Hospital, university and biotech laboratories keep frozen samples, reagents and solvents for years. They need an ultra-low temperature chest freezer that runs day and night, is loaded from above by people in insulating gloves, and warns them when the power fails. Samples stay in closed vials inside standard cryoboxes. The chamber is thawed by hand now and then, wiped with mild detergent and disinfected with 70% ethanol. Staff also lead probes and hoses into the cold space, copy temperature records to a USB stick, and lock the freezer with their own padlock. It must roll to its place and then stand firm. About 400 will be made a year.

The racks that labs already own measure 140 x 140 mm in plan and use 55 mm of height for each box of 133 x 133 x 52 mm.

| Need | Target or limit |
|---|---|
| Capacity | at least 350 boxes in racks, and 425 L |
| Temperature | any set point from -40 to -80 °C, in a room at 30 °C |
| Overall size, lid shut, over all fittings | at most 2300 long, 1050 deep, 1050 mm high |
| Height of the edge that users reach over | at most 950 mm |
| Mass, empty | at most 280 kg |
| Contents | 2500 N on the chamber floor |
| Supply | 110 V, 60 Hz, NEMA 5-20 outlet; at most 16 A running |
| Openings for probes and hoses | three, each passing 22 mm |
| Lid | at most 80 N to lift; opens at least 65° and stays open |
| Pull on the lid's handle | 250 N upward |
| Outside of the rim | dry in normal running |
| Alarm in a power cut | at least 60 hours |
| Pressurised tubing | bears three times its highest pressure |
| Padlock | shackle up to 8 mm |

**Design reasoning**

**What the cold asks for**

1. **Temperature.** I design for -86 °C, which leaves 6 K below the coldest set point. Against a 30 °C room that is a difference of 116 K. It governs the walls, the rim and the refrigeration.

2. **Chamber.** Racks of 140 mm stand 9 by 4 on a floor of 1308 x 584 mm. The 635 mm below the rim ledge takes 11 boxes of 55 mm. That gives 9 x 4 x 11 = 396 boxes in 485 L.

**Where the machinery goes**

3. **Beside the chest.** A compressor stands 280 mm high. Placed under the chamber, it would lift the loading edge from 847 to about 1130 mm, over the limit of 950. A compartment 496 mm wide on the right makes the body 2026 mm long, which the length limit allows.

4. **Rolling and standing.** Six castors are sunk into the base, so the skirt clears the floor by only 25 mm. Rolled empty, each carries on average 240 / 6 = 40 kg of its 120 kg. Four levelling feet take over once the freezer is in place. They stand under the chest, and the machinery overhangs them by 556 mm, so how firmly that end bears someone's weight is to be tested.

**Keeping heat out**

5. **Foam.** Polyurethane is 109 mm thick in the walls, 93 mm under the floor and 68 to 81 mm in the lid over the chamber. Over about 4.7 m² the leak is roughly 0.023 x 116 x (2.75/0.109 + 0.97/0.093 + 0.97/0.078) = 130 W. Walls of 60 mm would add about 55 W, all of it to be pumped from -86 °C. Four pine blocks under the liner back up the foam where the racks stand.

6. **The rim.** If the stainless liner ran on to the shell, it would carry about 15 x 0.0008 x 4.1 x 116 / 0.14 = 41 W. An extruded polycarbonate breaker, 2.5 mm thick, carries under 2 W on the same path.

7. **The lid's underside.** A 1 mm stainless panel could leak up to 15 x 0.001 x 4.1 x 116 / 0.047 = 150 W across the gasket's width, more than all the foam. The panel is therefore 1 mm phenolic laminate, held behind the lid's steel flanges.

8. **Gasket and dry rim.** Three hollow silicone bulbs, 12 mm high, are squeezed by 2.8 mm, or 23%. A 6 mm copper tube carries warm liquid round the rim under the outer bulb.

**Pumping from -86 °C**

9. **Two stages.** In one stage, propane would boil at about 0.09 bar and condense at about 15 bar, a ratio above 150. No ordinary hermetic compressor works across that. Two 700 W compressors share the lift in a cascade. The high stage chills a plate exchanger, in which the low stage's gas condenses. The low stage waits until the exchanger is below -30 °C.

10. **Evaporator.** Seven turns of soft copper, 10 x 0.8 mm, are wound on the liner at 90 mm pitch. About 28 m comes from one 30 m coil, so no joint lies in the cabinet's foam. A cold plate in the chamber would take rack space and collect frost.

11. **Tubing.** The highest pressure is 2.58 MPa. At three times that, even the evaporator's thinner 10 x 0.8 tube would see 7.74 x 10 / 1.6 = 48 MPa, and its swaged mouth 7.74 x 11.6 / 1.4 = 64 MPa. Soft copper breaks at about 220 MPa.

12. **Air.** The front has 608 slots with 0.077 m² of opening, more than the 0.057 m² of the 270 mm fan. Sponge strips send the air through the filter. The filter draws out sideways for rinsing.

**A lid that one hand can lift**

13. **Balance.** The lid weighs about 25 kg, with its centre 0.42 m from the pivot: 103 N m, or 118 N at the handle. That is too much. Just after closing, suction adds an estimated 34 N, so at least 103 - (80 - 34) x 0.874 = 63 N m must be taken off. Within the depth limit, a counterweight's centre can lie about 0.14 m behind the pivot. It would need about 46 kg, and 286 kg in all breaks the mass limit. Six springs do it instead. Each has a rate of 79000 x 5⁴ / (8 x 25³ x 20) = 19.8 N/mm and is compressed 41 mm, giving 810 N on a 14.7 mm lever. Together they give 72 N m. The 31 N m left over keeps the lid down and needs about 36 N at the handle.

14. **Staying open.** At 75° the springs still give 30 N m against about 20 N m of weight, so the lid rests on its stop. But a push of about 10 / 0.874 = 11 N at the handle would start it down on someone's head or arms. So the need to stay open is missed. It takes a stay that locks the lid at 75°, which the model doesn't have. Still to be worked out are the push at the handle that it must bear, a place for it clear of gasket and racks, and a release that a gloved hand can work while the other holds the lid.

15. **Latch and handle.** An over-centre latch draws the lid on to the gasket, whose springback then holds the lever shut. A 9 mm eye passes through the lever for the padlock. The 20 x 2 aluminium handle bar sees 250 x 294 / 4 / 464 = 40 MPa.

**Openings, controls and alarm**

16. **Ports.** Two go through the lid and one through the left wall. Polycarbonate sleeves of 25.4 mm bore are shut by a silicone plug inside and a screw cap outside.

17. **Console.** Board, relays, supply and battery sit on a deck above the machinery. The console over them carries the logging touch screen and a USB socket; it unlocks and folds back on to the hood. A 12 V, 1.3 Ah battery feeds only the alarm in a power cut: 1.3 Ah / 13 mA = 100 hours when new, and I count on 75. The deck has holes for the sound, but the buzzer isn't in the model yet.

**Making 400 a year**

- Shell walls, housing and console: 1.2 mm DC01, laser cut, folded, welded and powder coated. This volume doesn't repay press tools. The long walls' flanges are parted once, so that they fold in two lengths.
- Lid skin: punched and roll formed, which asks for one section along its whole length.
- Liner: 0.8 mm stainless 304, folded and welded, with few seams to wipe.
- Breaker and gasket: extruded and mitred, one section each.
- Hinges and latch: laser-cut and folded plate with pins. Rear buffers: folded 2 mm plate, welded to the back wall. Handle brackets: investment cast A356.
- Port necks, caps and spring cups: turned. Copper lines: cut and bent.
- Bought: compressors, fan, exchanger, vessels, driers, pressure cut-outs, castors, feet, touch screen, lock, relays, supply and battery.

**Order of assembly**

1. Weld the rear buffers to the back wall, then weld floor, rails, partition and walls; screw in castors and feet.
2. Weld the liner, wind on the evaporator and bed it in mastic; leak-test it before it is buried.
3. Set liner, rim loop, sleeves and breaker in the shell; foam; press in the gasket.
4. Fit condenser, vessels, compressors and lines; braze and leak-test. Then foam the exchanger and cold joints in one block, lag the suction lines, evacuate and charge.
5. Fit the housing with its wired deck and console, then filter and covers.
6. Foam the lid; fit handle, keeper and hinge wings. Hang it, set the springs by their threaded cups, and fit the latch.

**Check against the brief**

| Target | Verdict |
|---|---|
| Capacity | met: 396 boxes, 485 L |
| -40 to -80 °C at 30 °C | to be tested |
| Overall size | met: 2060 x 944 x 943 mm on castors, up to 958 high on its feet |
| Loading edge | met: 847 mm on castors, up to 862 on its feet |
| Mass | met by estimate: 240 kg, with foam of 42 g a litre |
| 2500 N on the floor | to be tested; 0.17 MPa if the four blocks carried it all |
| Current | to be tested: 1500 W / 110 V = 13.6 A at a power factor of 1, more below it; 16 A allows no less than 0.85. The plug is a NEMA 5-20P |
| Openings | met: three of 25.4 mm |
| Lid force | to be tested: 36 N steady, an estimated 70 N with suction just after closing |
| Lid angle | opening met: 75°; staying open missed, as the springs alone win by only about 10 N m and the stay is still to be worked out |
| Handle pull | to be tested: the bar sees only 40 MPa, but its bonded ends, and latch and keeper on a locked lid, need a pull test |
| Dry rim | to be tested |
| Alarm | to be tested once the buzzer is added: about 75 hours |
| Tubing | tubes met; joints and bought vessels to be tested |
| Padlock | met: 9 mm eye |
| Cleaning | to be tested: detergent and 70% ethanol suit stainless steel and silicone, but ethanol may craze the polycarbonate breaker |
| Insulating gloves | to be tested: 38 mm is free behind the handle bar, but the latch's hook is only 4 mm thick |

Weak spots:

- Heavier foam upsets the lid's balance, so the springs are set on each lid.
- A dusty filter raises the condensing pressure to an estimated 20 bar, close to the 24 bar cut-out. How often it must be rinsed is still to be worked out.
- The suction lines are stiff vertically, at an estimated 80 MPa per millimetre of compressor sway. Soft copper fatigues at roughly 70 MPa, so this stays open: the sway in running and at starts must be found, and unless it is well under 1 mm, each line needs a loop like the oil return's.
- The screen goes dark in a power cut; only the alarm runs.
- The open lid reaches 70 mm behind the body, so the rear buffers hold the freezer 80 mm off a wall.

The hinges stand out by only 54 mm. With nothing else behind the body, a wall could stop the lid at about 37°, where its weight still beats the springs, and it could fall on someone reaching into the chamber. Two rear buffers therefore stand out by 80 mm, 10 mm more than the open lid; they make the depth 918 - 54 + 80 = 944 mm.

design.py (build123d, millimetres) builds the pieces and their assembly, and ends with product, the parts list, where each made piece names the folder of its shop programs. Its other words: bodies: what moves as one, the first standing still; joins: how the copies of a body hold; joints: a tree, each at 0 in the pose drawn; after: joints that move first; holds_by: the pair that keeps a setting, or hand, or load; stops: copies that meet at the end of a range; loops: pins that close a linkage; followers: pushed along until they touch; rolls: how it runs on the floor; springs: their two ends; cables: drawn only; order: each copy with the way it comes from, and how far; show: about six seconds of the product at work; comes_out: pulls right out; along: threaded on before the wire is fixed; carries: the load of its use; yearly: how many are made in a year; spec: the ratings, loads, sizes and flows of such a product. Part 1 of 4:

FILE: design.py
"""Ultra-low chest freezer, -86 C, 480 L, with a two-stage cascade."""
from math import atan2, cos, degrees, radians, sin

from build123d import *


# Cabinet: x from the left end, y from the front face, z from the room's floor
WIDTH, DEPTH, CHEST = 2026, 806, 1530
BOTTOM = 25  # ground clearance over the sunk castors
RIM = BOTTOM + 800
TOP = RIM + 102
SHEET, FLANGE, FOOT_FLANGE = 1.2, 24, 15
BEND = 2 * SHEET  # outer radius of a fold
FLOOR, CHEST_FLOOR, MACHINE_FLOOR = 60, 1.5, 3  # underside and thicknesses
BED = FLOOR + MACHINE_FLOOR
RAIL_Y, RAIL_W, RAIL_H, RAIL_WALL, RAIL_END = (110, DEPTH - 110), 80, 25, 3, WIDTH - 6
CASTOR_X, WHEEL_D, TRAIL = (110, 1005, 1900), 42, 12
CASTORS = [(x, y) for x in CASTOR_X for y in RAIL_Y]
LEVELLER_X, LEVELLER_UP, LEVELLER_TOP = (45, CHEST - 60), 6, 88
LEVELLERS = [(x, y) for x in LEVELLER_X for y in RAIL_Y]
BACKING = 6  # tapping plates
BUFFER_X, BUFFER_Z, BUFFER_OUT, BUFFER_W, BUFFER_H, BUFFER_T = (50, CHEST - 50), 600, 80, 40, 60, 2  # the open lid reaches 70 behind the body

# Chamber
CHAMBER_L, CHAMBER_W, CHAMBER_H = 1308, 584, 635
WALL = (CHEST - CHAMBER_L) / 2
LINER, LINER_R, LINER_LAP = 0.8, 1.5, 20
LEDGE = RIM - 35
LINER_Z = LEDGE - CHAMBER_H
BREAKER, BREAKER_FROM, BREAKER_TO, BREAKER_H, SEALANT = 2.5, 20, 79, 10, 0.5
BULB_W, BULB_H, BULB_PITCH, GASKET_AT, GASKET_WALL = 14, 12, 16.5, 51, 1
DART_W, DART_H = 10, 8  # the breaker's groove for the gasket
SPACER = 60  # blocks under the liner
SPACERS = [(x, y) for x in (350, CHEST - 350) for y in (250, DEPTH - 250)]
PROBE_Y, PROBE_Z, PROBE_SLEEVE = 172, RIM - 83, 10

# Lid: z from its lower edge
LID_Z, LID_L = RIM + 18, CHEST - 3
LID_H, NOSE_H, SLOPE_RUN, LID_FLANGE = TOP - LID_Z, 50, 175, 18
EDGE_R, NOSE_R = 2, 5
PANEL, PANEL_EDGE = 1, 8  # the panel laps 10 behind the flanges
SLOPE = degrees(atan2(LID_H - NOSE_H, SLOPE_RUN))
HANDLE_L, BAR_D, BAR_WALL, BAR_OUT = 366, 20, 2, 48
ARM_W, BOSS_W, SPIGOT_L, FOOT_W, FOOT_T, FOOT_Z = 16, 36, 15, 45, 5, (9, 47)
HANDLE_HOLE_IN, HANDLE_HOLE_Z = 31, (19, 38)
HANDLE_HOLES = [(CHEST / 2 + s * (HANDLE_L / 2 - HANDLE_HOLE_IN), z) for s in (-1, 1) for z in HANDLE_HOLE_Z]

# Line ports, bore 1 inch: z from the outer skin
PORT_BORE, SLEEVE_D, PORT_FLANGE_D, PORT_FLANGE_T = 25.4, 32, 68, 1.5
PORT_THREAD, PORT_PITCH, NECK_H, NECK_BORE, NECK_RELIEF, RELIEF_W = 42, 1.5, 12, 32.2, 39.6, 3
CAP_D, CAP_H, CAP_TOP, CAP_RELIEF = 52, 13, 2.5, 43
FLUTES, FLUTE_D, FLUTE_R, FLUTE_Z = 12, 6, 27.5, 5
SEAL_T, SEAL_SQUEEZE = 2, 0.3
PLUG_L, PLUG_D, PLUG_WALL, PLUG_SQUEEZE, PLUG_BEADS = 15, 24.8, 2, 1.2, (5, 11)
CAP_Z = NECK_H + SEAL_T - SEAL_SQUEEZE + CAP_TOP - CAP_H
LID_PORTS = [(CHEST / 3, 495), (2 * CHEST / 3, 495)]
WALL_PORT = (DEPTH / 2, RIM - 102)

# Hinges: y from the back face, z from the pivot
PAIR_X, PAIR_PITCH = (170, CHEST / 2, CHEST - 170), 70
HINGE_X = [x + s * PAIR_PITCH / 2 for x in PAIR_X for s in (-1, 1)]
HINGE_W, HINGE_D, HINGE_T, HINGE_L = 48, 54, 2.5, 200
WING_W = HINGE_W - 2 * HINGE_T - 1
PIVOT_Y, PIVOT_Z, OPEN = 20, RIM + 45, 75
CRANK, CRANK_ANGLE = 18, 35
ROD_Y, ROD_Z = PIVOT_Y + CRANK * cos(radians(CRANK_ANGLE)), CRANK * sin(radians(CRANK_ANGLE))
PIN_D, PIN_HOLE, PIN_HEAD_D, PIN_HEAD_H, PIN_PLAY, CLIP_GROOVE, CLIP_W = 8, 8.3, 12, 2, 0.6, 6, 0.8
CLIP_AT = HINGE_W + PIN_PLAY
PIN_L = CLIP_AT + 3.2
SEAT_T, SEAT_Z = 3, -43
SPRING_D, SPRING_WIRE, SPRING_COILS, SPRING_FITTED, SPRING_FREE = 30, 5, 20, 130, 171
CUP_T, GUIDE_D, GUIDE_L, CUP_BORE, ROD_D, ROD_L, CUP_THREAD = 3, 18, 50, 8.5, 8, 240, 16
SPANNER_HOLES, SPANNER_D = [(-12, 0), (12, 0)], 3
CUP_Z = SEAT_Z - SPRING_FITTED - CUP_T
BASE_HOLE_Z, WING_HOLE_Z = (-70, -180), (14, 38)
WING_PLATE, WING_PLATE_Z = (PAIR_PITCH + 28, LID_H - 8), LID_Z + LID_H / 2 - PIVOT_Z  # it spans the lid's rear wall from fold to fold

# Toggle latch: y from the front face, z from the rim
LATCH_X, LATCH_T, LATCH_W, LEVER_W, LEVER_OUT = 1229, 1.5, 30, 34, 17.5
LATCH_PIVOT, HOOK_PIVOT, HOOK_SEAT = (-10, 5), (-9.4, -4), (-8, 19.5)  # the hook's pin lies past centre
HOOK_T, LIP_OUT, EYE_T, EYE_Z, EYE_W, EYE_OUT, RIVET_HOLE = 4, 12.5, 2.5, -13.5, 16, 40, 4.2
LATCH_HOLES, KEEPER_HOLES = [(-4.5, -23), (4.5, -23)], [(-8.5, 28), (8.5, 28)]
KEEPER_T, KEEPER_W, KEEPER_TOP, LIP_H = 2, 26, 32.5, 7
HOOK_PIN_D, HOOK_PIN_L, HOOK_GROOVE, HOOK_CLIP_AT = 4, 39, 3.2, (LEVER_W + PIN_PLAY) / 2
KEEPER_TAPS = [(LATCH_X + x, z + RIM - LID_Z) for x, z in KEEPER_HOLES]
HOOK_PLAY = 0.2
HOOK_SPACER = (LEVER_W - HOOK_T) / 2 - LATCH_T - PIN_PLAY

# Machine compartment
MIDDLE, HOOD_Y = (CHEST + WIDTH) / 2, 386
GRILLE_X, GRILLE_Z = 1773, BOTTOM + 33
SLOT_L, SLOT_H, SLOT_END, SLOT_PITCH, ROW_PITCH, SLOTS, ROWS = 19, 7, 7, 24, 12, 13, 45
FILTER_Y, FILTER_SLOT, FILTER_Z, FILTER_T, MESH_T = 20, 6, (BOTTOM + 21, BOTTOM + 585), 4, 0.5
TAB_L, TAB_H, TAB_Z = 18, 36, BOTTOM + 295
GUIDE_W, GUIDE_H, GUIDE_WALL = 10, 16, 1.5
COVER_Y, COVER_Z, COVER_L, COVER_H = 424, BOTTOM + 306, 718, 550
COVER_HOLES = [(COVER_Y + y, COVER_Z + z) for y in (-338, 0, 338) for z in (-264, 264)]
COVER_HOLES += [(COVER_Y + y, COVER_Z) for y in (-348, 348)]
VENT_W, VENT_H, VENT_Z = 420, 520, 350  # rear grille
VENT_HOLES = [(MIDDLE + s * (VENT_W / 2 - 10), VENT_Z + t * (VENT_H / 2 - 10)) for s in (-1, 1) for t in (-1, 1)]
HOUSING_FLANGE, HOUSING_STUDS = 22, [(DEPTH - 10, z) for z in (140, 300, 440)]  # nuts only beside the rear opening, pins elsewhere
HOUSING_PINS = [(10, z) for z in (120, 440, 780)] + [(DEPTH - 10, z) for z in (620, 780)]
TIE_Y, TIE_L, TIE_W, TIE_H, TIE_WALL, TIE_HOLE = (230, 580), 60, 25, 15, 2, 16  # angles that tie the side wall to the floor
TIE_BOLTS = [(WIDTH - SHEET - TIE_HOLE, y) for y in TIE_Y]
AIR_SEAL, AIR_SEAL_X = 15, 170  # sponge strips round the grille
SEAM = 3
CONSOLE_X, CONSOLE_BACK, RECESS, DECK_T = CHEST + 1, HOOD_Y - SEAM, 16, 2
BUTT_X, BUTT_L, KNUCKLE_D, BUTT_STUD = (MIDDLE - 190, MIDDLE + 190), 40, 4, (12, -12)  # the console's hinges, in the seam
BUTT_HOLES = [(x + s * BUTT_STUD[0], TOP + BUTT_STUD[1]) for x in BUTT_X for s in (-1, 1)]
SKIRT, SEAM_SEAL_T, SEAM_SEAL_H, SEAM_SEAL_Z = 35, 4, 10, TOP - 27
SCREEN_Y, SCREEN_L, SCREEN_W, OVERLAY_L, OVERLAY_W, OVERLAY_T = 100, 155, 87, 250, 128, 0.5
SCREEN_STUDS = [(x, y) for x in (-92, 92) for y in (-50, 50)]
SCREEN_SEAL_T, SCREEN_SEAL_W, SCREEN_SQUEEZE = 1, 8, 0.2
SCREEN_DOWN = SHEET + SCREEN_SEAL_T - SCREEN_SQUEEZE
SCREEN = Plane((MIDDLE, SCREEN_Y, LID_Z + NOSE_H + (LID_H - NOSE_H) * SCREEN_Y / SLOPE_RUN)).rotated((SLOPE, 0, 0))
KEY_AT, USB_AT, USB_W, USB_H = (72, RIM + 23), (122, RIM + 50), 13.2, 5.8
LOCK_L, CAM_T, CAM_W, CAM_SQUARE = 26.2, 2, 14, 7

# Refrigeration: each tube size slips into the next, and every mouth faces +x
TUBE_WALL, SOCKET, CAPILLARY_D = 0.9, 10, 2
CAPILLARY_IN = 12  # a capillary reaches so far past its braze
COIL_X, COIL_FRONT, COIL_Y, COIL_BACK, COIL_Z = (1606, 1940), HOUSING_FLANGE + 1, 52, 150, BED + 0.5
TUBE_PITCH, FIN_TUBES, FIN_W, FIN_T, FIN_PITCH, FINS, FIN_HOLE = 45, 6, 80, 0.2, 3.5, 93, 9.95
FIN_H = TUBE_PITCH * FIN_TUBES
COIL_TUBES = [COIL_Z + TUBE_PITCH * (i + 0.5) for i in range(2 * FIN_TUBES)]  # a level hairpin at each height; the lowest two cool the low stage's gas
COIL_ROWS = (COIL_Y, COIL_Y + TUBE_PITCH)
FIN_NOTCH = (FIN_W / 2 - 20, 12)  # it clears a castor's nut
FIN_EDGE = [(-FIN_W / 2, 0.5), (FIN_NOTCH[0], 0.5), FIN_NOTCH, (FIN_W / 2, FIN_NOTCH[1]), (FIN_W / 2, FIN_H - 0.5), (-FIN_W / 2, FIN_H - 0.5)]
FIN_HOLES = [(s * TUBE_PITCH / 2, TUBE_PITCH * (i + 0.5)) for s in (-1, 1) for i in range(FIN_TUBES)]
RETURNS = [i for i in range(1, 2 * FIN_TUBES) if i != 2]  # hairpins that a bend joins to the next above, in the rear and the front row by turns
COIL_MOUTH, COIL_TOP = COIL_X[1] + 12, COIL_Z + 2 * FIN_H + 3
COIL_FEET = [(GRILLE_X + x, COIL_BACK + 15) for x in (-150, 150)]
COIL_STUDS = [(y, COIL_TOP + 16) for y in (50, 125)]
FAN_Z, FAN_SIZE, FAN_BORE, FAN_DEEP = COIL_Z + FIN_H, 280, 270, 80
FAN_HOLES = [(x, z) for x in (-125, 125) for z in (-125, 125)]
HIGH, LOW, SEPARATOR, TANK = (1800, 365), (1800, 680), (1860, 524), (1615, 560)
FEET = [(x, y) for x in (-85, 85) for y in (-85, 85)]
MOUNTS = [(x + u, y + v) for x, y in (HIGH, LOW) for u, v in FEET]
MOUNT_H, MOUNT_WASHER = 24, 1.6
SEPARATOR_D, TANK_D, VESSEL_EAR, VESSEL_FOOT = 64, 130, 11, 2
VESSEL_BOLTS = [(x, y + s * (d / 2 + VESSEL_EAR)) for (x, y), d in ((SEPARATOR, SEPARATOR_D), (TANK, TANK_D)) for s in (-1, 1)]
MOUTH, STUB_Y, STUB_Z, SERVICE_Z = 1910, 40, 270, 150  # each compressor discharges at its front upper stub
TEE_L, TEE_AT, TEE_H, CUT_OUT_H = 35, 14, 20, 95
SEPARATOR_Y, SEPARATOR_Z, OIL_Z, TANK_MOUTH, TANK_Z = 17, 240, 90, 1700, 400
NEAR, FAR, SUCTION_D, SUCTION_R, LAGGING_D = 1960, 1985, 10, 35, 60  # cold lines run in the near plane, warm ones in the far
CLIP_UP, CLIP_REACH, CLIP_T, LIQUID_Y, LIQUID_CLIP_Z = 6.5, 15, 1.6, 125, 520
STAY_X, STAY_Y, STAY_W, STAY_T = FAR - CLIP_UP, 270, 50, 2
STAY_BOLTS = [(STAY_X - 22, STAY_Y + y) for y in (-14, 14)]
STAY_HOLES = [(STAY_Y, z + CLIP_REACH) for z in COIL_TUBES[:2]]
FLOOR_NUTS = MOUNTS + COIL_FEET + VESSEL_BOLTS + STAY_BOLTS + TIE_BOLTS
BOX_END, BOX_Y, BOX_Z, BOX_BEND = 1800, (375, 775), (500, 810), 1755  # the foam block that holds all cold joints
STAGE_X, STAGE_Y, STAGE_Z = BOX_END - WALL, SEPARATOR[1] + SEPARATOR_Y - 20, 655  # the plate exchanger's face
STAGE_MOUTH = STAGE_X + 14
FEED_AT, DRAW_AT, GAS_AT, DRAIN_AT = [(STAGE_Y + y, STAGE_Z + z) for y in (-20, 20) for z in (77, -77)]  # both sides flow down, and drain their oil
ACCUMULATOR, ACCUMULATOR_D, ACCUMULATOR_Z = (STAGE_MOUTH + 34, DRAW_AT[0] - 16), 56, (540, 705)  # it holds the high stage's spare liquid
ACCUMULATOR_MOUTH = ACCUMULATOR[0] + 40
SHELF_T = 2
SHELF_STUDS = [(sum(BOX_Y) / 2 + y, BOX_Z[0] - z) for y in (-150, 150) for z in (30, 70)]
EVAPORATOR_D, EVAPORATOR_WALL, EVAPORATOR_R, MASTIC_H, MASTIC_FILM = 10, 0.8, 20, 12, 0.2
WRAPS, WRAP_PITCH, WRAP_TOP, EAR_OUT, EAR_RUN, RISER_X = 7, 90, LEDGE - 20, 21, 90, CHEST - 60
WRAP_IN = WALL - LINER - MASTIC_FILM - EVAPORATOR_D / 2
EVAPORATOR_IN, EVAPORATOR_OUT = (DEPTH - WRAP_IN, WRAP_TOP), (LOW[1] + STUB_Y, 700)
RIM_D, RIM_R, RIM_AT, RIM_IN, RIM_OUT = 6, 15, GASKET_AT - BULB_PITCH, (300, RIM - 45), (340, RIM - 45)
TAILS, TAIL_MOUTH, TUBE_HOLE = [EVAPORATOR_IN, EVAPORATOR_OUT, RIM_IN, RIM_OUT], CHEST + 34, 24
BUSH_D, BUSH_L, BUSH_SOCKET, BUSH_BORE, CAPILLARY_BORE = 13, 18, 8, 10.1, 2.1
DRIER_L, LOW_DRIER_Z = 100, 370

# Electrics, on the deck under the console and in the rear wall
BOARD_AT, BOARD_L, BOARD_W, BOARD_T, BOARD_UP = (1680, 240), 120, 80, 1.6, 10
BOARD_HOLES = [(s * (BOARD_L / 2 - 5), t * (BOARD_W / 2 - 5)) for s in (-1, 1) for t in (-1, 1)]
PLUGS = {"supply": (40, 32), "battery": (-35, 32), "high": (52, 12), "low": (52, -12),
         "screen": (30, -33), "high cut-out": (12, -33), "low cut-out": (-2, -33), "stage probe": (-28, -33), "probe": (-42, -33)}
BATTERY_AT, BATTERY_L, BATTERY_W, BATTERY_H = (1650, 335), 97, 43, 52
SUPPLY_AT, RELAYS_AT, BLOCK_AT = (1790, 330), [(1840, 255), (1840, 200)], (1930, 310)
SUPPLY_EAR, RELAY_EAR, BLOCK_EAR, STRAP_EAR = 56, 31, 24, 35
EARS = [(x + s * e, y) for (x, y), e in ((SUPPLY_AT, SUPPLY_EAR), (BLOCK_AT, BLOCK_EAR), *((r, RELAY_EAR) for r in RELAYS_AT)) for s in (-1, 1)]
STRAP_HOLES = [(BATTERY_AT[0], BATTERY_AT[1] + s * STRAP_EAR) for s in (-1, 1)]
GROMMETS, GROMMET_D = [(1940, 225), (1600, 172)], 25
BUZZER_HOLES = [(1584 + 12 * i, 210 + 12 * j) for i in range(3) for j in range(7)]
GLAND_AT, SWITCHES_AT = (1940, 700), [(1885, 700), (1845, 700)]  # mains switch, battery switch
EARTHS_AT, PARTITION_EARTH = [(1980, 740), (1980, 780), (1940, 780)], (700, 360)  # for the cord, the panels and the motors; three lugs at most on each

CLEAR = {3: 3.4, 4: 4.5, 5: 5.5, 6: 6.6, 8: 9, 10: 11}
CLINCH_HOLE, FLOOR_NUT_HOLE, STANDOFF_HOLE, STUD_FLANGE, BOND_L = 5.4, 8.7, 4.2, 0.8, 12
FACES = {"X": (Plane.YZ, 1), "Y": (Plane.XZ, -1), "Z": (Plane.XY, 1)}


# Features

def cut(tool):
    add(tool, mode=Mode.SUBTRACT)


def along(axis, section, start, end):
    """A sketch, extruded along an axis. It is drawn in y, z for X; x, z for Y; x, y for Z."""
    plane, way = FACES[axis]
    return Part([Solid.extrude(plane.offset(way * start) * face, plane.z_dir * way * (end - start)) for face in section.faces()])


def outline(points):
    """A polygon; a third number rounds that corner."""
    with BuildSketch() as s:
        with BuildLine():
            Polyline([q[:2] for q in points], close=True)
        make_face()
        for q in points:
            if len(q) == 3:
                fillet(s.vertices().sort_by_distance(q[:2])[0], q[2])
    return Sketch([f if f.normal_at().Z > 0 else -f for f in s.faces()])


def strip(points, t, radii=None):
    """The section of a folded sheet. The points follow one face; the metal lies to their left."""
    q = [Vector(v) for v in points]
    left = [(b - a).normalized().rotate(Axis.Z, 90) for a, b in zip(q, q[1:])]
    middle = [v + (m + n) * (t / 2 / (1 + m.dot(n))) for v, m, n in zip(q, left[:1] + left, left + left[-1:])]
    with BuildSketch() as s:
        with BuildLine():
            FilletPolyline(middle, radius=[r + t / 2 for r in radii or [t] * (len(q) - 2)])
        trace(line_width=t)
    return s.sketch


def pattern(sketch, spots):
    return Sketch([Pos(spot) * sketch.face() for spot in spots])


def rounds(axis, spots, d, start, end):
    with BuildSketch() as s:
        Circle(d / 2)
    return along(axis, pattern(s.sketch, spots), start, end)


def pads(axis, spots, w, h, start, end, r=0):
    with BuildSketch() as s:
        RectangleRounded(w, h, r) if r else Rectangle(w, h)
    return along(axis, pattern(s.sketch, spots), start, end)


def block(x, y, z):
    return pads("Z", [(sum(x) / 2, sum(y) / 2)], x[1] - x[0], y[1] - y[0], *z)


def turned(points):
    """A profile of radius and z, revolved."""
    with BuildPart() as p:
        with BuildSketch(Plane.XZ):
            add(outline(points))
        revolve(axis=Axis.Z)
    return p.part


def pipe(d, bore, start, end, axis="Z", at=(0, 0)):
    with BuildPart() as p:
        add(rounds(axis, [at], d, start, end))
        cut(rounds(axis, [at], bore, start, end))
    return p.part


def bent_tube(points, d, radius, wall=TUBE_WALL):
    with BuildPart() as p:
        with BuildLine() as path:
            FilletPolyline(points, radius=radius)
        with BuildSketch(Plane(points[0], z_dir=Vector(points[1]) - Vector(points[0]))):
            Circle(d / 2)
            if wall:
                Circle(d / 2 - wall, mode=Mode.SUBTRACT)
        sweep(path=path.wire())
    return p.part


def mitred(section, length):
    """A length of rim profile along x, mitred toward the chamber."""
    with BuildPart() as p:
        add(along("X", section, -length / 2, length / 2))
        add(along("Z", outline([(-length / 2, 0), (length / 2, 0), (length / 2 - 150, 150), (150 - length / 2, 150)]), -60, 60), mode=Mode.INTERSECT)
    return p.part


def tapping_plate(holes, d, margin):
    x, z = zip(*holes)
    with BuildPart() as p:
        add(pads("Y", [((max(x) + min(x)) / 2, (max(z) + min(z)) / 2)], max(x) - min(x) + 2 * margin, max(z) - min(z) + 2 * margin, 0, BACKING, 3))
        cut(rounds("Y", holes, d, 0, BACKING))
    return p.part


# Chest

def long_wall(relief):
    with BuildPart() as p:
        add(along("X", strip([(FLANGE, RIM), (0, RIM), (0, BOTTOM), (FOOT_FLANGE, BOTTOM)], SHEET), 0, CHEST))
        cut(pads("Y", [(relief, RIM), (relief, BOTTOM)], SHEET, 2 * BEND + SHEET, 0, FLANGE))  # it parts each flange for the brake, and is sealed before foaming
    return p.part


def make_front_wall():
    with BuildPart() as p:
        add(long_wall(LATCH_X))  # the latch covers the relief
        cut(rounds("Y", [(LATCH_X + x, RIM + z) for x, z in LATCH_HOLES], CLEAR[4], 0, SHEET))
    return p.part


def make_back_wall():
    with BuildPart() as p:
        add(long_wall(CHEST / 2))
        cut(rounds("Y", [(x, PIVOT_Z + z) for x in HINGE_X for z in BASE_HOLE_Z], CLEAR[6], 0, SHEET))
    return p.part


def short_wall(bottom):
    with BuildPart() as p:
        add(along("Y", strip([(FLANGE, RIM), (0, RIM), (0, bottom)], SHEET), FLANGE, DEPTH - FLANGE))
        add(block((0, SHEET), (SHEET, DEPTH - SHEET), (bottom, RIM - BEND - 0.1)))
    return p.part


def make_end_wall():
    with BuildPart() as p:
        add(short_wall(BOTTOM + BEND))
        cut(rounds("X", [WALL_PORT], SLEEVE_D + 0.4, 0, SHEET))
    return p.part


def make_partition():
    with BuildPart() as p:
        add(short_wall(FLOOR).mirror(Plane.YZ))
        cut(rounds("X", TAILS, TUBE_HOLE, -SHEET, 0))
        cut(rounds("X", [(PROBE_Y, PROBE_Z)], PROBE_SLEEVE + 0.4, -SHEET, 0))
        cut(rounds("X", HOUSING_STUDS + SHELF_STUDS + COIL_STUDS + [PARTITION_EARTH], 4, -SHEET, 0))
        cut(rounds("X", HOUSING_PINS, 5, -SHEET, 0))
    return p.part


def make_chest_floor():
    with BuildPart() as p:
        add(block((SHEET, CHEST - SHEET), (SHEET, DEPTH - SHEET), (0, CHEST_FLOOR)))
        cut(rounds("Z", CASTORS[:4] + LEVELLERS, CLEAR[10], 0, CHEST_FLOOR))
    return p.part


def make_machine_floor():
    with BuildPart() as p:
        add(block((CHEST, RAIL_END), (FLANGE + 3, DEPTH - FLANGE - 1), (0, MACHINE_FLOOR)))
        cut(rounds("Z", CASTORS[4:], CLEAR[10], 0, MACHINE_FLOOR))
        cut(rounds("Z", FLOOR_NUTS, FLOOR_NUT_HOLE, 0, MACHINE_FLOOR))
    return p.part


def channel(w, h, wall, start, end):
    """Its back lies on z = 0, its legs rise."""
    with BuildPart() as p:
        add(pads("X", [(0, h / 2)], w, h, start, end))
        cut(pads("X", [(0, h / 2 + wall)], w - 2 * wall, h, start, end))
    return p.part


def make_base_rail():
    with BuildPart() as p:
        add(channel(RAIL_W, RAIL_H, RAIL_WALL, SHEET, RAIL_END))
        cut(rounds("Z", [(x, 0) for x in CASTOR_X + LEVELLER_X], CLEAR[10], 0, RAIL_WALL))
    return p.part


def make_hinge_backing():
    return tapping_plate([(s * PAIR_PITCH / 2, z) for s in (-1, 1) for z in BASE_HOLE_Z], 6, 18)


def make_latch_backing():
    return tapping_plate(LATCH_HOLES, 4, 16)


def make_rear_buffer():
    """y from the back face, z from its middle. It keeps a wall clear of the open lid."""
    h = BUFFER_H / 2
    return u_plate(BUFFER_W, BUFFER_OUT, 0, BUFFER_T, [(0, -h), (BUFFER_OUT, -h, 10), (BUFFER_OUT, h, 10), (0, h)])


def liner_wrap():  # the liner is welded from two like halves
    """A long wall, an end and a short return, about the chamber's middle."""
    x, y = CHAMBER_L / 2 + LINER, CHAMBER_W / 2 + LINER
    return along("Z", strip([(LINER_LAP - x, y), (-x, y), (-x, -y), (x - LINER_LAP, -y)], LINER, [LINER_R] * 2), -LINER, CHAMBER_H - BREAKER)


def make_liner_front():
    with BuildPart() as p:
        add(liner_wrap())
        cut(rounds("X", [(0, WALL_PORT[1] - LINER_Z)], SLEEVE_D + 0.4, -CHEST, 0))
    return p.part


def make_liner_back():
    with BuildPart() as p:
        add(liner_wrap())
        cut(rounds("X", [(DEPTH / 2 - PROBE_Y, PROBE_Z - LINER_Z)], PROBE_SLEEVE + 0.4, -CHEST, 0))
    return p.part


def make_liner_floor():
    return pads("Z", [(0, 0)], CHAMBER_L, CHAMBER_W, -LINER, 0, LINER_R)


def make_spacer_block():
    return pads("Z", [(0, 0)], SPACER, SPACER, 0, LINER_Z - LINER - FLOOR - CHEST_FLOOR)


def inset(by, low, high):
    """The chest's plan, drawn in from all four faces."""
    return block((by, CHEST - by), (by, DEPTH - by), (low, high))


def liner_room():
    return pads("Z", [(CHEST / 2, DEPTH / 2)], CHAMBER_L + 2 * LINER, CHAMBER_W + 2 * LINER, LINER_Z - LINER, RIM, LINER_R + LINER)


def make_cabinet_foam():  # polyurethane, foamed between shell, liner and breaker
    top = RIM + BREAKER_H - BREAKER
    groove = top + 2 - DART_H
    with BuildPart() as p:
        add(inset(SHEET, FLOOR + CHEST_FLOOR, RIM - SHEET))
        fillet(p.edges().group_by(Axis.Z)[-1], SHEET)
        add(inset(FLANGE, RIM - SHEET, top))
        cut(inset(BREAKER_TO - BREAKER, LEDGE - BREAKER, top))
        chamfer(p.faces().sort_by(Axis.Z)[-1].inner_wires()[0].edges(), 1)
        cut(inset(GASKET_AT - DART_W / 2, groove, top) - inset(GASKET_AT + DART_W / 2, groove, top))
        cut(liner_room())
        cut(pads("Z", SPACERS, SPACER, SPACER, FLOOR, LINER_Z))
        cut(rounds("Z", CASTORS[:4] + LEVELLERS, 28, FLOOR, LEVELLER_TOP + 2))
        cut(rounds("X", [WALL_PORT], SLEEVE_D, 0, WALL))
        cut(rounds("X", [(PROBE_Y, PROBE_Z)], PROBE_SLEEVE, CHEST - WALL, CHEST))
        cut(pads("Y", [(x, PIVOT_Z + sum(BASE_HOLE_Z) / 2) for x in PAIR_X], PAIR_PITCH + 36, BASE_HOLE_Z[0] - BASE_HOLE_Z[1] + 36, DEPTH - BACKING - 2, DEPTH))
        cut(pads("Y", [(LATCH_X, RIM + LATCH_HOLES[0][1])], 41, 32, 0, BACKING + 2))
        cut(mastic_room())
        cut(rounds("X", [EVAPORATOR_IN], EVAPORATOR_D, CHEST - WALL - EAR_RUN, CHEST))
        cut(bent_tube([(CHEST - WALL - EAR_RUN, WRAP_IN, WRAP_LOW), *EVAPORATOR[-4:]], EVAPORATOR_D, EVAPORATOR_R, 0))
        outer, inner = [pads("Z", [(CHEST / 2, DEPTH / 2)], CHEST - 2 * (RIM_AT - w), DEPTH - 2 * (RIM_AT - w), top - RIM_D / 2, top, RIM_R + w) for w in (4, -4)]
        cut(outer - inner)  # the rim loop is taped to the breaker's underside
        cut(line_room("Rim loop"))
        for tail in TAILS:  # it stands back from the torch
            cut(rounds("X", [tail], 3 * TUBE_HOLE, CHEST - 20, CHEST))
    return p.part


def breaker_section():
    """y from the shell's face, z from the rim."""
    lip, ledge = WALL + SEALANT + BREAKER, LEDGE - RIM
    with BuildSketch() as s:
        add(strip([(lip, ledge - 10), (lip, ledge), (BREAKER_TO, ledge), (BREAKER_TO, BREAKER_H), (BREAKER_FROM, BREAKER_H), (BREAKER_FROM, 0)], BREAKER, [SEALANT, 1, 1, 1]))
        with Locations((GASKET_AT, BREAKER_H - BREAKER - 2)):  # groove for the gasket's dart
            RectangleRounded(DART_W, DART_H, 1)
            Rectangle(DART_W - 4, DART_H - 4, mode=Mode.SUBTRACT)
        with Locations((GASKET_AT, BREAKER_H)):
            Rectangle(3, 3 * BREAKER, mode=Mode.SUBTRACT)
    return s.sketch


def gasket_section():
    """y from the shell's face, z from the breaker's top."""
    with BuildSketch() as s:
        with Locations((GASKET_AT, 0)):
            Rectangle(2 * BULB_PITCH + BULB_W, GASKET_WALL, align=(Align.CENTER, Align.MIN))
            add(outline([(1.4, 0), (-1.4, 0), (-1.4, -BREAKER), (-2.1, -BREAKER), (-0.6, -6), (0.6, -6), (2.1, -BREAKER), (1.4, -BREAKER)]))
        with Locations((GASKET_AT, BULB_H / 2)), GridLocations(BULB_PITCH, 0, 3, 1):
            RectangleRounded(BULB_W, BULB_H, 4.5)
            RectangleRounded(BULB_W - 2 * GASKET_WALL, BULB_H - 2 * GASKET_WALL, 4.5 - GASKET_WALL, mode=Mode.SUBTRACT)
    return s.sketch


def make_long_breaker():
    return mitred(breaker_section(), CHEST)


def make_short_breaker():
    return mitred(breaker_section(), DEPTH)


def make_long_gasket():
    return mitred(gasket_section(), CHEST)


def make_short_gasket():
    return mitred(gasket_section(), DEPTH)


# Ports

def make_wall_sleeve():
    return pipe(SLEEVE_D, PORT_BORE, -WALL, NECK_H)


def make_lid_sleeve():
    return pipe(SLEEVE_D, PORT_BORE, SHEET - LID_H, NECK_H)


def make_probe_sleeve():
    return pipe(PROBE_SLEEVE, 6.2, -WALL - 5, 0)


def make_port_neck():
    bore, r, relief = NECK_BORE / 2, PORT_THREAD / 2, NECK_RELIEF / 2
    return turned([(bore, 0), (PORT_FLANGE_D / 2, 0), (PORT_FLANGE_D / 2, PORT_FLANGE_T), (relief, PORT_FLANGE_T), (relief, PORT_FLANGE_T + RELIEF_W),
                   (r, PORT_FLANGE_T + RELIEF_W), (r, NECK_H - 1), (r - 1, NECK_H), (bore, NECK_H)])


def make_port_cap():
    r, ceiling = PORT_THREAD / 2, CAP_H - CAP_TOP
    with BuildPart() as p:
        add(turned([(r, 0), (CAP_D / 2, 0), (CAP_D / 2, CAP_H - 1), (CAP_D / 2 - 1, CAP_H), (0, CAP_H), (0, ceiling),
                    (CAP_RELIEF / 2, ceiling), (CAP_RELIEF / 2, ceiling - RELIEF_W), (r, ceiling - RELIEF_W)]))
        with Locations((0, 0, FLUTE_Z)), PolarLocations(FLUTE_R, FLUTES):
            Cylinder(FLUTE_D / 2, CAP_H, align=(Align.CENTER, Align.CENTER, Align.MIN), mode=Mode.SUBTRACT)
    return p.part


def make_cap_seal():
    return rounds("Z", [(0, 0)], PORT_THREAD - 0.5, 0, SEAL_T)


def make_port_plug():
    """A hollow stem that clears the sleeve; two beads seal in it."""
    r, crest = PLUG_D / 2, (PORT_BORE + PLUG_SQUEEZE) / 2
    beads = [point for z in PLUG_BEADS for point in ((r, z - 1.4), (crest, z - 0.2), (crest, z + 0.2), (r, z + 1.4))]
    return turned([(0, -4), (12, -4, 12), (19, -1), (19, 0), (r, 0), *beads, (r, PLUG_L - 1), (r - 0.5, PLUG_L),
                   (r - PLUG_WALL, PLUG_L), (r - PLUG_WALL - 0.3, 0, 1), (0, 0)])


# Lid

LID_EDGE = [(DEPTH, 0, EDGE_R), (DEPTH, LID_H, EDGE_R), (SLOPE_RUN, LID_H, NOSE_R), (0, NOSE_H, NOSE_R), (0, 0, EDGE_R)]


def lid_outline():
    return outline([(y, z, r + SHEET) for y, z, r in LID_EDGE])


def make_lid_skin():
    with BuildPart() as p:
        add(along("X", strip([(DEPTH - LID_FLANGE, 0), *(q[:2] for q in LID_EDGE), (LID_FLANGE, 0)], SHEET, [q[2] for q in LID_EDGE]), SHEET, LID_L - SHEET))
        cut(rounds("Z", LID_PORTS, SLEEVE_D + 0.4, NOSE_H, LID_H))
        cut(rounds("Y", HANDLE_HOLES, CLEAR[5], 0, SHEET))
        cut(rounds("Y", KEEPER_TAPS, CLEAR[3], 0, SHEET))
        cut(rounds("Y", [(x, PIVOT_Z - LID_Z + z) for x in HINGE_X for z in WING_HOLE_Z], CLEAR[6], DEPTH - SHEET, DEPTH))
    return p.part


def make_left_lid_end():
    with BuildPart() as p:
        add(along("X", lid_outline(), 0, SHEET))
        cut(block((0, SHEET), (LID_FLANGE, DEPTH - LID_FLANGE), (0, BEND + 0.1)))
        add(along("Y", strip([(0, 10), (0, 0), (LID_FLANGE, 0)], SHEET), LID_FLANGE + 0.6, DEPTH - LID_FLANGE - 0.6))
    return p.part


def make_right_lid_end():
    return make_left_lid_end().mirror(Plane.YZ)


def make_lid_panel():
    """It is bowed in behind the four flanges."""
    with BuildPart() as p:
        add(block((PANEL_EDGE, LID_L - PANEL_EDGE), (PANEL_EDGE, DEPTH - PANEL_EDGE), (SHEET, SHEET + PANEL)))
        cut(rounds("Z", LID_PORTS, SLEEVE_D + 0.4, SHEET, SHEET + PANEL))
    return p.part


STIFFENER_X, STIFFENER_Z = (HANDLE_HOLES[0][0] - 40, LATCH_X + 40), (3.5, NOSE_H - 5.5)


def make_lid_stiffener():
    with BuildPart() as p:
        add(block(STIFFENER_X, (0, BACKING), STIFFENER_Z))
        cut(rounds("Y", HANDLE_HOLES, 5, 0, BACKING))
        cut(rounds("Y", KEEPER_TAPS, 3, 0, BACKING))
    return p.part


def make_wing_backing():
    with BuildPart() as p:
        add(pads("Y", [(0, WING_PLATE_Z)], *WING_PLATE, 0, BACKING, 3))
        cut(rounds("Y", [(s * PAIR_PITCH / 2, z) for s in (-1, 1) for z in WING_HOLE_Z], 6, 0, BACKING))
    return p.part


def make_lid_foam():  # polyurethane, foamed in the welded lid
    with BuildPart() as p:
        add(along("X", offset(lid_outline(), -SHEET, mode=Mode.PRIVATE), SHEET, LID_L - SHEET))
        cut(block((0, LID_L), (PANEL_EDGE, DEPTH - PANEL_EDGE), (0, SHEET + PANEL)))
        cut(rounds("Z", LID_PORTS, SLEEVE_D, 0, LID_H))
        cut(block(STIFFENER_X, (0, BACKING + 2), STIFFENER_Z))
        cut(pads("Y", [(x, PIVOT_Z - LID_Z + WING_PLATE_Z) for x in PAIR_X], *WING_PLATE, DEPTH - BACKING - 2, DEPTH))
    return p.part


def make_left_bracket():
    """x from its outer face, y and z as in the lid."""
    r, (low, high) = BAR_D / 2, FOOT_Z
    with BuildPart() as p:
        add(along("X", outline([(0, high), (-17, high, r), (-BAR_OUT - r, 5, r), (-BAR_OUT - r, -r, r), (8 - BAR_OUT, -r, r), (-14, low, r), (0, low)]), 0, ARM_W))
        fillet([e for e in p.edges() if e.bounding_box().size.X < 0.1 and e.center().Y < -0.1], 4)
        add(pads("Y", [(FOOT_W / 2, (low + high) / 2)], FOOT_W, high - low, -FOOT_T, 0, 4))
        add(rounds("X", [(-BAR_OUT, 0)], BAR_D, ARM_W / 2, BOSS_W))
        add(rounds("X", [(-BAR_OUT, 0)], BAR_D - 2 * BAR_WALL - 0.4, BOSS_W, BOSS_W + SPIGOT_L))  # spigot
        cut(rounds("Y", [(HANDLE_HOLE_IN, z) for z in HANDLE_HOLE_Z], CLEAR[5], -FOOT_T, 0))
    return p.part


def make_right_bracket():
    return make_left_bracket().mirror(Plane.YZ)


def make_handle_bar():
    return pipe(BAR_D, BAR_D - 2 * BAR_WALL, BOSS_W - HANDLE_L / 2, HANDLE_L / 2 - BOSS_W, "X")


# Hinges

def u_plate(w, back, front, t, side):
    """A U in plan, its web at y = back, with cheeks cut to the outline `side`."""
    x = w / 2 if front > back else -w / 2
    with BuildPart() as p:
        add(along("Z", strip([(-x, front), (-x, back), (x, back), (x, front)], t), -250, 250))
        add(along("X", outline(side), -w, w), mode=Mode.INTERSECT)
    return p.part


def make_hinge_base():
    web_top = RIM - PIVOT_Z - 3
    with BuildPart() as p:
        add(u_plate(HINGE_W, 0, HINGE_D, HINGE_T, [(0, -HINGE_L), (HINGE_D, -HINGE_L, 8), (HINGE_D, 14, 4), (9, 14, 10), (9, web_top, 2), (0, web_top)]))
        cut(rounds("X", [(PIVOT_Y, 0)], PIN_HOLE, -HINGE_W, HINGE_W))
        cut(rounds("Y", [(0, z) for z in BASE_HOLE_Z], CLEAR[6], 0, HINGE_T))
    return p.part


def make_stop_plate():
    """The spring bears under it; the open wing lands on its upper edge."""
    with BuildPart() as p:
        add(along("X", strip([(14, SEAT_Z), (HINGE_D, SEAT_Z), (HINGE_D, 0)], SEAT_T), HINGE_T - HINGE_W / 2, HINGE_W / 2 - HINGE_T))
        cut(rounds("Z", [(0, ROD_Y)], 9.5, SEAT_Z, SEAT_Z + SEAT_T))
    return p.part


def make_hinge_wing():
    shoulder = [(PIVOT_Y + r * cos(radians(OPEN)), r * sin(radians(OPEN)), 2) for r in (26, 44)]
    with BuildPart() as p:
        add(u_plate(WING_W, 0, HINGE_D, HINGE_T, [(0, -13), (28, -13, 8), (44, 2, 8), (44, 17, 6), *shoulder, (16, 50, 5), (0, 50)]))
        cut(rounds("X", [(PIVOT_Y, 0), (ROD_Y, ROD_Z)], PIN_HOLE, -HINGE_W, HINGE_W))
        cut(rounds("Y", [(0, z) for z in WING_HOLE_Z], CLEAR[6], 0, HINGE_T))
    return p.part


def make_pivot_pin():
    r, head, groove = PIN_D / 2, PIN_HEAD_D / 2, CLIP_GROOVE / 2
    return turned([(0, -PIN_HEAD_H), (head, -PIN_HEAD_H), (head, 0), (r, 0), (r, CLIP_AT), (groove, CLIP_AT), (groove, CLIP_AT + CLIP_W),
                   (r, CLIP_AT + CLIP_W), (r, PIN_L - 0.5), (r - 0.5, PIN_L), (0, PIN_L)])


def make_rod_pin():
    return rounds("Z", [(0, 0)], PIN_D, -WING_W / 2, WING_W / 2)


def make_spring_cup():
    """A pin spanner screws it up the rod to set the spring, and a nut locks it."""
    tap, bore, r = ROD_D / 2, CUP_BORE / 2, GUIDE_D / 2
    with BuildPart() as p:
        add(turned([(tap, 0), (SPRING_D / 2, 0), (SPRING_D / 2, CUP_T), (r, CUP_T), (r, GUIDE_L - 2), (r - 2, GUIDE_L), (bore, GUIDE_L),
                    (bore, CUP_THREAD), (tap, CUP_THREAD - 0.1)]))
        cut(rounds("Z", SPANNER_HOLES, SPANNER_D, 0, CUP_T))
    return p.part


def make_hinge_spring():
    return pipe(SPRING_D, SPRING_D - 2 * SPRING_WIRE, 0, SPRING_FITTED)


def make_eye_bolt():  # DIN 444 LB, M8: the cup starts on it with the spring free
    with BuildPart() as p:
        add(rounds("X", [(0, 0)], 18, -4.5, 4.5))
        add(rounds("Z", [(0, 0)], ROD_D, -ROD_L, 0))
        cut(rounds("X", [(0, 0)], PIN_D + 0.1, -5, 5))
    return p.part


# Latch

def make_latch_base():
    y, z = LATCH_PIVOT
    side = [(0, -31), (0, z + 2), (y + 4, z + 2), (y + 2.5, z + 4.5, 3), (y - 4.5, z + 4.5, 4.4), (y - 4.5, z - 4.5, 4.4), (-5.8, z - 4.5, 1), (-5.8, -8.5, 1), (-13, -8.5, 1), (-13, -31, 2)]
    with BuildPart() as p:
        add(u_plate(LATCH_W, 0, -20, LATCH_T, side))
        cut(rounds("X", [LATCH_PIVOT], RIVET_HOLE, -LATCH_W, LATCH_W))
        cut(rounds("Y", LATCH_HOLES, CLEAR[4], -LATCH_T, 0))
    return p.part


def make_padlock_eye():
    """The shut lever lies on its shoulders."""
    x, shoulder, tongue = LATCH_W / 2 - LATCH_T, LATCH_T - LEVER_OUT, EYE_W / 2
    half = [(x - 2, -LATCH_T), (x, -LATCH_T - 2), (x, shoulder), (tongue, shoulder), (tongue, -EYE_OUT, tongue - 0.5)]
    with BuildPart() as p:
        add(along("Z", outline(half + [(-q[0], *q[1:]) for q in half[::-1]]), 0, EYE_T))
        cut(rounds("Z", [(0, tongue - EYE_OUT)], 9, 0, EYE_T))
    return p.part


def make_latch_lever():
    with BuildPart() as p:
        add(u_plate(LEVER_W, -LEVER_OUT, 0, LATCH_T, [(-LEVER_OUT, -38), (-9, -38, 3), (-5, -10, 5), (-5, 9.5, 4), (-LEVER_OUT, 9.5)]))
        cut(rounds("X", [LATCH_PIVOT, HOOK_PIVOT], RIVET_HOLE, -LEVER_W, LEVER_W))
        x = EYE_W / 2 + 0.8
        cut(along("Y", outline([(x, -10, 1), (-x, -10, 1), (-x, -30.5, x - 0.5), (x, -30.5, x - 0.5)]), -LEVER_OUT, 0))
        cut(pads("Y", [(0, 0)], HOOK_T + 1, 24, -LEVER_OUT, 0))
    return p.part


def make_latch_hook():
    (y, z), (u, v), back = HOOK_PIVOT, HOOK_SEAT, -LIP_OUT - HOOK_PLAY
    side = [(y + 4, z - 4, 3.9), (y + 4, z + 4, 4), (back, 13, 6), (back, v + 6, 1), (u - 1.5, v + 6, 1), (u - 1.5, v, 1.45), (u + 2, v, 1.45),
            (u + 2, v + 12, 4), (back - 5, v + 12, 6), (back - 5, 11, 8), (y - 4, z - 4, 3.9)]
    with BuildPart() as p:
        add(along("X", outline(side), -HOOK_T / 2, HOOK_T / 2))
        cut(rounds("X", [HOOK_PIVOT], RIVET_HOLE, -HOOK_T, HOOK_T))
    return p.part


def make_hook_spacer():
    return pipe(6, RIVET_HOLE, -HOOK_SPACER / 2, HOOK_SPACER / 2, "X")


def make_hook_pin():
    r, groove, end = HOOK_PIN_D / 2, HOOK_GROOVE / 2, HOOK_PIN_L / 2
    half = [(r, HOOK_CLIP_AT), (groove, HOOK_CLIP_AT), (groove, HOOK_CLIP_AT + CLIP_W), (r, HOOK_CLIP_AT + CLIP_W), (r, end), (0, end)]
    return turned([(x, -z) for x, z in half[::-1]] + half)


def make_keeper():
    """The hook's nose lies on its tongue, behind a lip."""
    z = HOOK_SEAT[1] - KEEPER_T
    with BuildPart() as p:
        add(along("X", strip([(-LIP_OUT, z + LIP_H), (-LIP_OUT, z), (0, z), (0, KEEPER_TOP)], KEEPER_T), -KEEPER_W / 2, KEEPER_W / 2))
        fillet(p.edges().filter_by(Axis.Y).group_by(Axis.Z)[-1], 2)
        cut(rounds("Y", KEEPER_HOLES, CLEAR[3], -KEEPER_T, 0))
    return p.part


# Machine compartment

def grille_slots():
    """Whole slots and end slots; every other row is shifted by half a pitch."""
    whole = [(GRILLE_X + (i - (SLOTS - 2 + row % 2) / 2) * SLOT_PITCH, GRILLE_Z + row * ROW_PITCH) for row in range(ROWS) for i in range(SLOTS - 1 + row % 2)]
    reach = ((SLOTS - 1) * SLOT_PITCH + SLOT_L - SLOT_END) / 2
    return whole, [(GRILLE_X + s * reach, GRILLE_Z + row * ROW_PITCH) for row in range(0, ROWS, 2) for s in (-1, 1)]

def make_housing():
    """Front, side and rear in one wrap."""
    side, rear, gap = (WIDTH - SHEET, WIDTH), (DEPTH - SHEET, DEPTH), BEND + SHEET
    whole, ends = grille_slots()
    with BuildPart() as p:
        add(along("Z", strip([(CHEST, HOUSING_FLANGE), (CHEST, 0), (WIDTH, 0), (WIDTH, DEPTH), (CHEST, DEPTH), (CHEST, DEPTH - FLANGE)], SHEET), BOTTOM + BEND, TOP - BEND))
        cut(block((CHEST, WIDTH), (0, HOOD_Y), (RIM - BEND, TOP)))
        cut(block((CHEST, CHEST + BEND), (HOOD_Y, DEPTH), (RIM - 15, TOP)))
        add(along("X", strip([(FLANGE, RIM), (0, RIM), (0, BOTTOM), (FOOT_FLANGE, BOTTOM)], SHEET), CHEST + gap, WIDTH - gap))
        add(along("Y", strip([(WIDTH - FOOT_FLANGE, BOTTOM), (WIDTH, BOTTOM), (WIDTH, RIM)], SHEET), FOOT_FLANGE + 1, DEPTH - gap))
        cut(block(side, (0, HOOD_Y), (RIM - BEND, TOP)))
        add(along("Y", strip([(WIDTH, RIM - 10), (WIDTH, RIM), (WIDTH - FLANGE, RIM)], SHEET), FLANGE + 1, HOOD_Y - 1.5))
        add(along("Y", strip([(WIDTH, RIM), (WIDTH, TOP), (WIDTH - FLANGE, TOP)], SHEET), HOOD_Y, DEPTH - gap))
        cut(pads("X", [(FILTER_Y, sum(FILTER_Z) / 2)], FILTER_SLOT, FILTER_Z[1] - FILTER_Z[0], *side))
        cut(pads("X", [(COVER_Y, COVER_Z)], COVER_L - 50, COVER_H - 50, *side, 10))  # service opening
        cut(rounds("X", COVER_HOLES, CLINCH_HOLE, *side))
        cut(rounds("X", HOUSING_STUDS, CLEAR[4], CHEST, CHEST + SHEET))
        cut(rounds("X", HOUSING_PINS, CLEAR[5], CHEST, CHEST + SHEET))
        cut(pads("Y", [(MIDDLE, VENT_Z)], VENT_W - 44, VENT_H - 44, *rear, 10))  # rear openings
        cut(rounds("Y", VENT_HOLES, CLINCH_HOLE, *rear))
        for spots, d in (([GLAND_AT], 20.4), (SWITCHES_AT, 12.4), (EARTHS_AT, 4)):
            cut(rounds("Y", spots, d, *rear))
        cut(pads("Y", ends, SLOT_END, SLOT_H, -1, 2))
        cut(pads("Y", whole, SLOT_L, SLOT_H, -1, 2))
    return p.part


def make_hood():
    gap = BEND + 0.1
    with BuildPart() as p:
        add(along("Y", strip([(WIDTH - FLANGE, TOP), (CHEST, TOP), (CHEST, RIM - 12)], SHEET), HOOD_Y + gap, DEPTH - SHEET))
        add(along("X", strip([(HOOD_Y + 20, TOP), (HOOD_Y, TOP), (HOOD_Y, RIM - 12)], SHEET), CHEST + gap, WIDTH - FLANGE))
        add(block((CHEST + gap, WIDTH - SHEET), (HOOD_Y, HOOD_Y + SHEET), (RIM - 12, TOP - gap)))
        cut(rounds("Y", BUTT_HOLES, CLEAR[3], HOOD_Y, HOOD_Y + SHEET))
    return p.part


def make_housing_tie():
    with BuildPart() as p:
        add(block((-TIE_L / 2, TIE_L / 2), (0, TIE_W), (0, TIE_H)))
        cut(block((-TIE_L / 2, TIE_L / 2), (TIE_WALL, TIE_W), (TIE_WALL, TIE_H)))
        cut(rounds("Z", [(0, TIE_HOLE)], CLEAR[6], 0, TIE_WALL))
    return p.part


def make_side_air_seal():
    return pads("Z", [(0, 0)], AIR_SEAL, AIR_SEAL, FILTER_Z[0] - GUIDE_WALL + GUIDE_H, FILTER_Z[1] + GUIDE_WALL - GUIDE_H)


def make_top_air_seal():
    return pads("X", [(0, 0)], AIR_SEAL, AIR_SEAL, -AIR_SEAL_X - AIR_SEAL, AIR_SEAL_X + AIR_SEAL)


def make_seam_seal():  # the shut console squeezes it by a quarter; spills run off its ends
    return pads("X", [(0, 0)], SEAM_SEAL_T, SEAM_SEAL_H, CONSOLE_X, WIDTH)


def make_deck():
    with BuildPart() as p:
        add(block((CHEST + 2, WIDTH - FLANGE), (FLANGE, HOOD_Y), (-DECK_T, 0)))
        cut(rounds("Z", EARS + STRAP_HOLES, CLINCH_HOLE, -DECK_T, 0))
        cut(block((WIDTH - LOCK_L - CAM_T - 3, WIDTH), (KEY_AT[0] - 32, KEY_AT[0] + CAM_W / 2 + 1), (-DECK_T, 0)))
        cut(rounds("Z", [(BOARD_AT[0] + x, BOARD_AT[1] + y) for x, y in BOARD_HOLES], STANDOFF_HOLE, -DECK_T, 0))
        cut(rounds("Z", GROMMETS, GROMMET_D, -DECK_T, 0))
        cut(rounds("Z", BUZZER_HOLES, 8, -DECK_T, 0))
    return p.part


def make_side_cover():
    with BuildPart() as p:
        add(pads("X", [(COVER_Y, COVER_Z)], COVER_L, COVER_H, 0, SHEET, 3))
        cut(rounds("X", COVER_HOLES, CLEAR[5], 0, SHEET))
    return p.part


def make_rear_grille():
    with BuildPart() as p:
        add(pads("Y", [(MIDDLE, VENT_Z)], VENT_W, VENT_H, 0, SHEET, 3))
        cut(pads("Y", [(MIDDLE + 92 * (i - 1.5), VENT_Z + 15 * (j - 15)) for i in range(4) for j in range(31)], 84, 8, 0, SHEET))
        cut(rounds("Y", VENT_HOLES, CLEAR[5], 0, SHEET))
    return p.part


def make_filter_guide():
    length = WIDTH - CHEST - 2 * SHEET
    return channel(GUIDE_W, GUIDE_H, GUIDE_WALL, -length / 2, length / 2)


FILTER_X, FILTER_H = (CHEST + SHEET, WIDTH), FILTER_Z[1] - FILTER_Z[0] - 1


def make_filter_frame():
    """z from its lower edge."""
    with BuildPart() as p:
        add(pads("Y", [(sum(FILTER_X) / 2, FILTER_H / 2)], FILTER_X[1] - FILTER_X[0], FILTER_H, -FILTER_T / 2, FILTER_T / 2, 3))
        add(pads("Y", [(WIDTH, TAB_Z - FILTER_Z[0])], 2 * TAB_L, TAB_H, -FILTER_T / 2, FILTER_T / 2, 2))
        cut(pads("Y", [(GRILLE_X + x, FILTER_H / 2 + z) for x in (-85, 85) for z in (-130, 130)], 162, 252, -FILTER_T, FILTER_T, 6))
    return p.part


def make_filter_mesh():
    return pads("Y", [(GRILLE_X, FILTER_H / 2)], 360, FILTER_H - 34, -MESH_T, 0, 3)


CONSOLE_EDGE = [(CONSOLE_BACK, TOP, EDGE_R), (SLOPE_RUN, TOP, NOSE_R), (0, LID_Z + NOSE_H, NOSE_R), (0, LID_Z, EDGE_R), (RECESS, LID_Z, SHEET)]


def make_console_skin():
    with BuildPart() as p:
        add(along("X", strip([(CONSOLE_BACK, TOP - SKIRT), *(q[:2] for q in CONSOLE_EDGE), (RECESS, RIM + 1)], SHEET, [q[2] for q in CONSOLE_EDGE]), CONSOLE_X + SHEET, WIDTH - SHEET))
        with BuildSketch(SCREEN):
            RectangleRounded(SCREEN_L, SCREEN_W, 2)
            with Locations(*SCREEN_STUDS):
                Circle(1.5)
        extrude(amount=-SHEET, mode=Mode.SUBTRACT)
        cut(rounds("Y", BUTT_HOLES, CLEAR[3], CONSOLE_BACK - SHEET, CONSOLE_BACK))
    return p.part


def console_end(face, inward):
    foot = [(face + FOOT_FLANGE * inward, RIM), (face, RIM), (face, RIM + 10)][::-inward]
    edge = [(y, z, r + SHEET) for y, z, r in CONSOLE_EDGE[:-1]] + CONSOLE_EDGE[-1:]
    with BuildPart() as p:
        add(along("X", outline(edge + [(RECESS, RIM + BEND + 0.1), (CONSOLE_BACK, RIM + BEND + 0.1)]), *sorted((face, face + inward * SHEET))))
        add(along("Y", strip(foot, SHEET), RECESS + 4, CONSOLE_BACK - 2))
    return p.part


def make_console_left():
    return console_end(CONSOLE_X, 1)
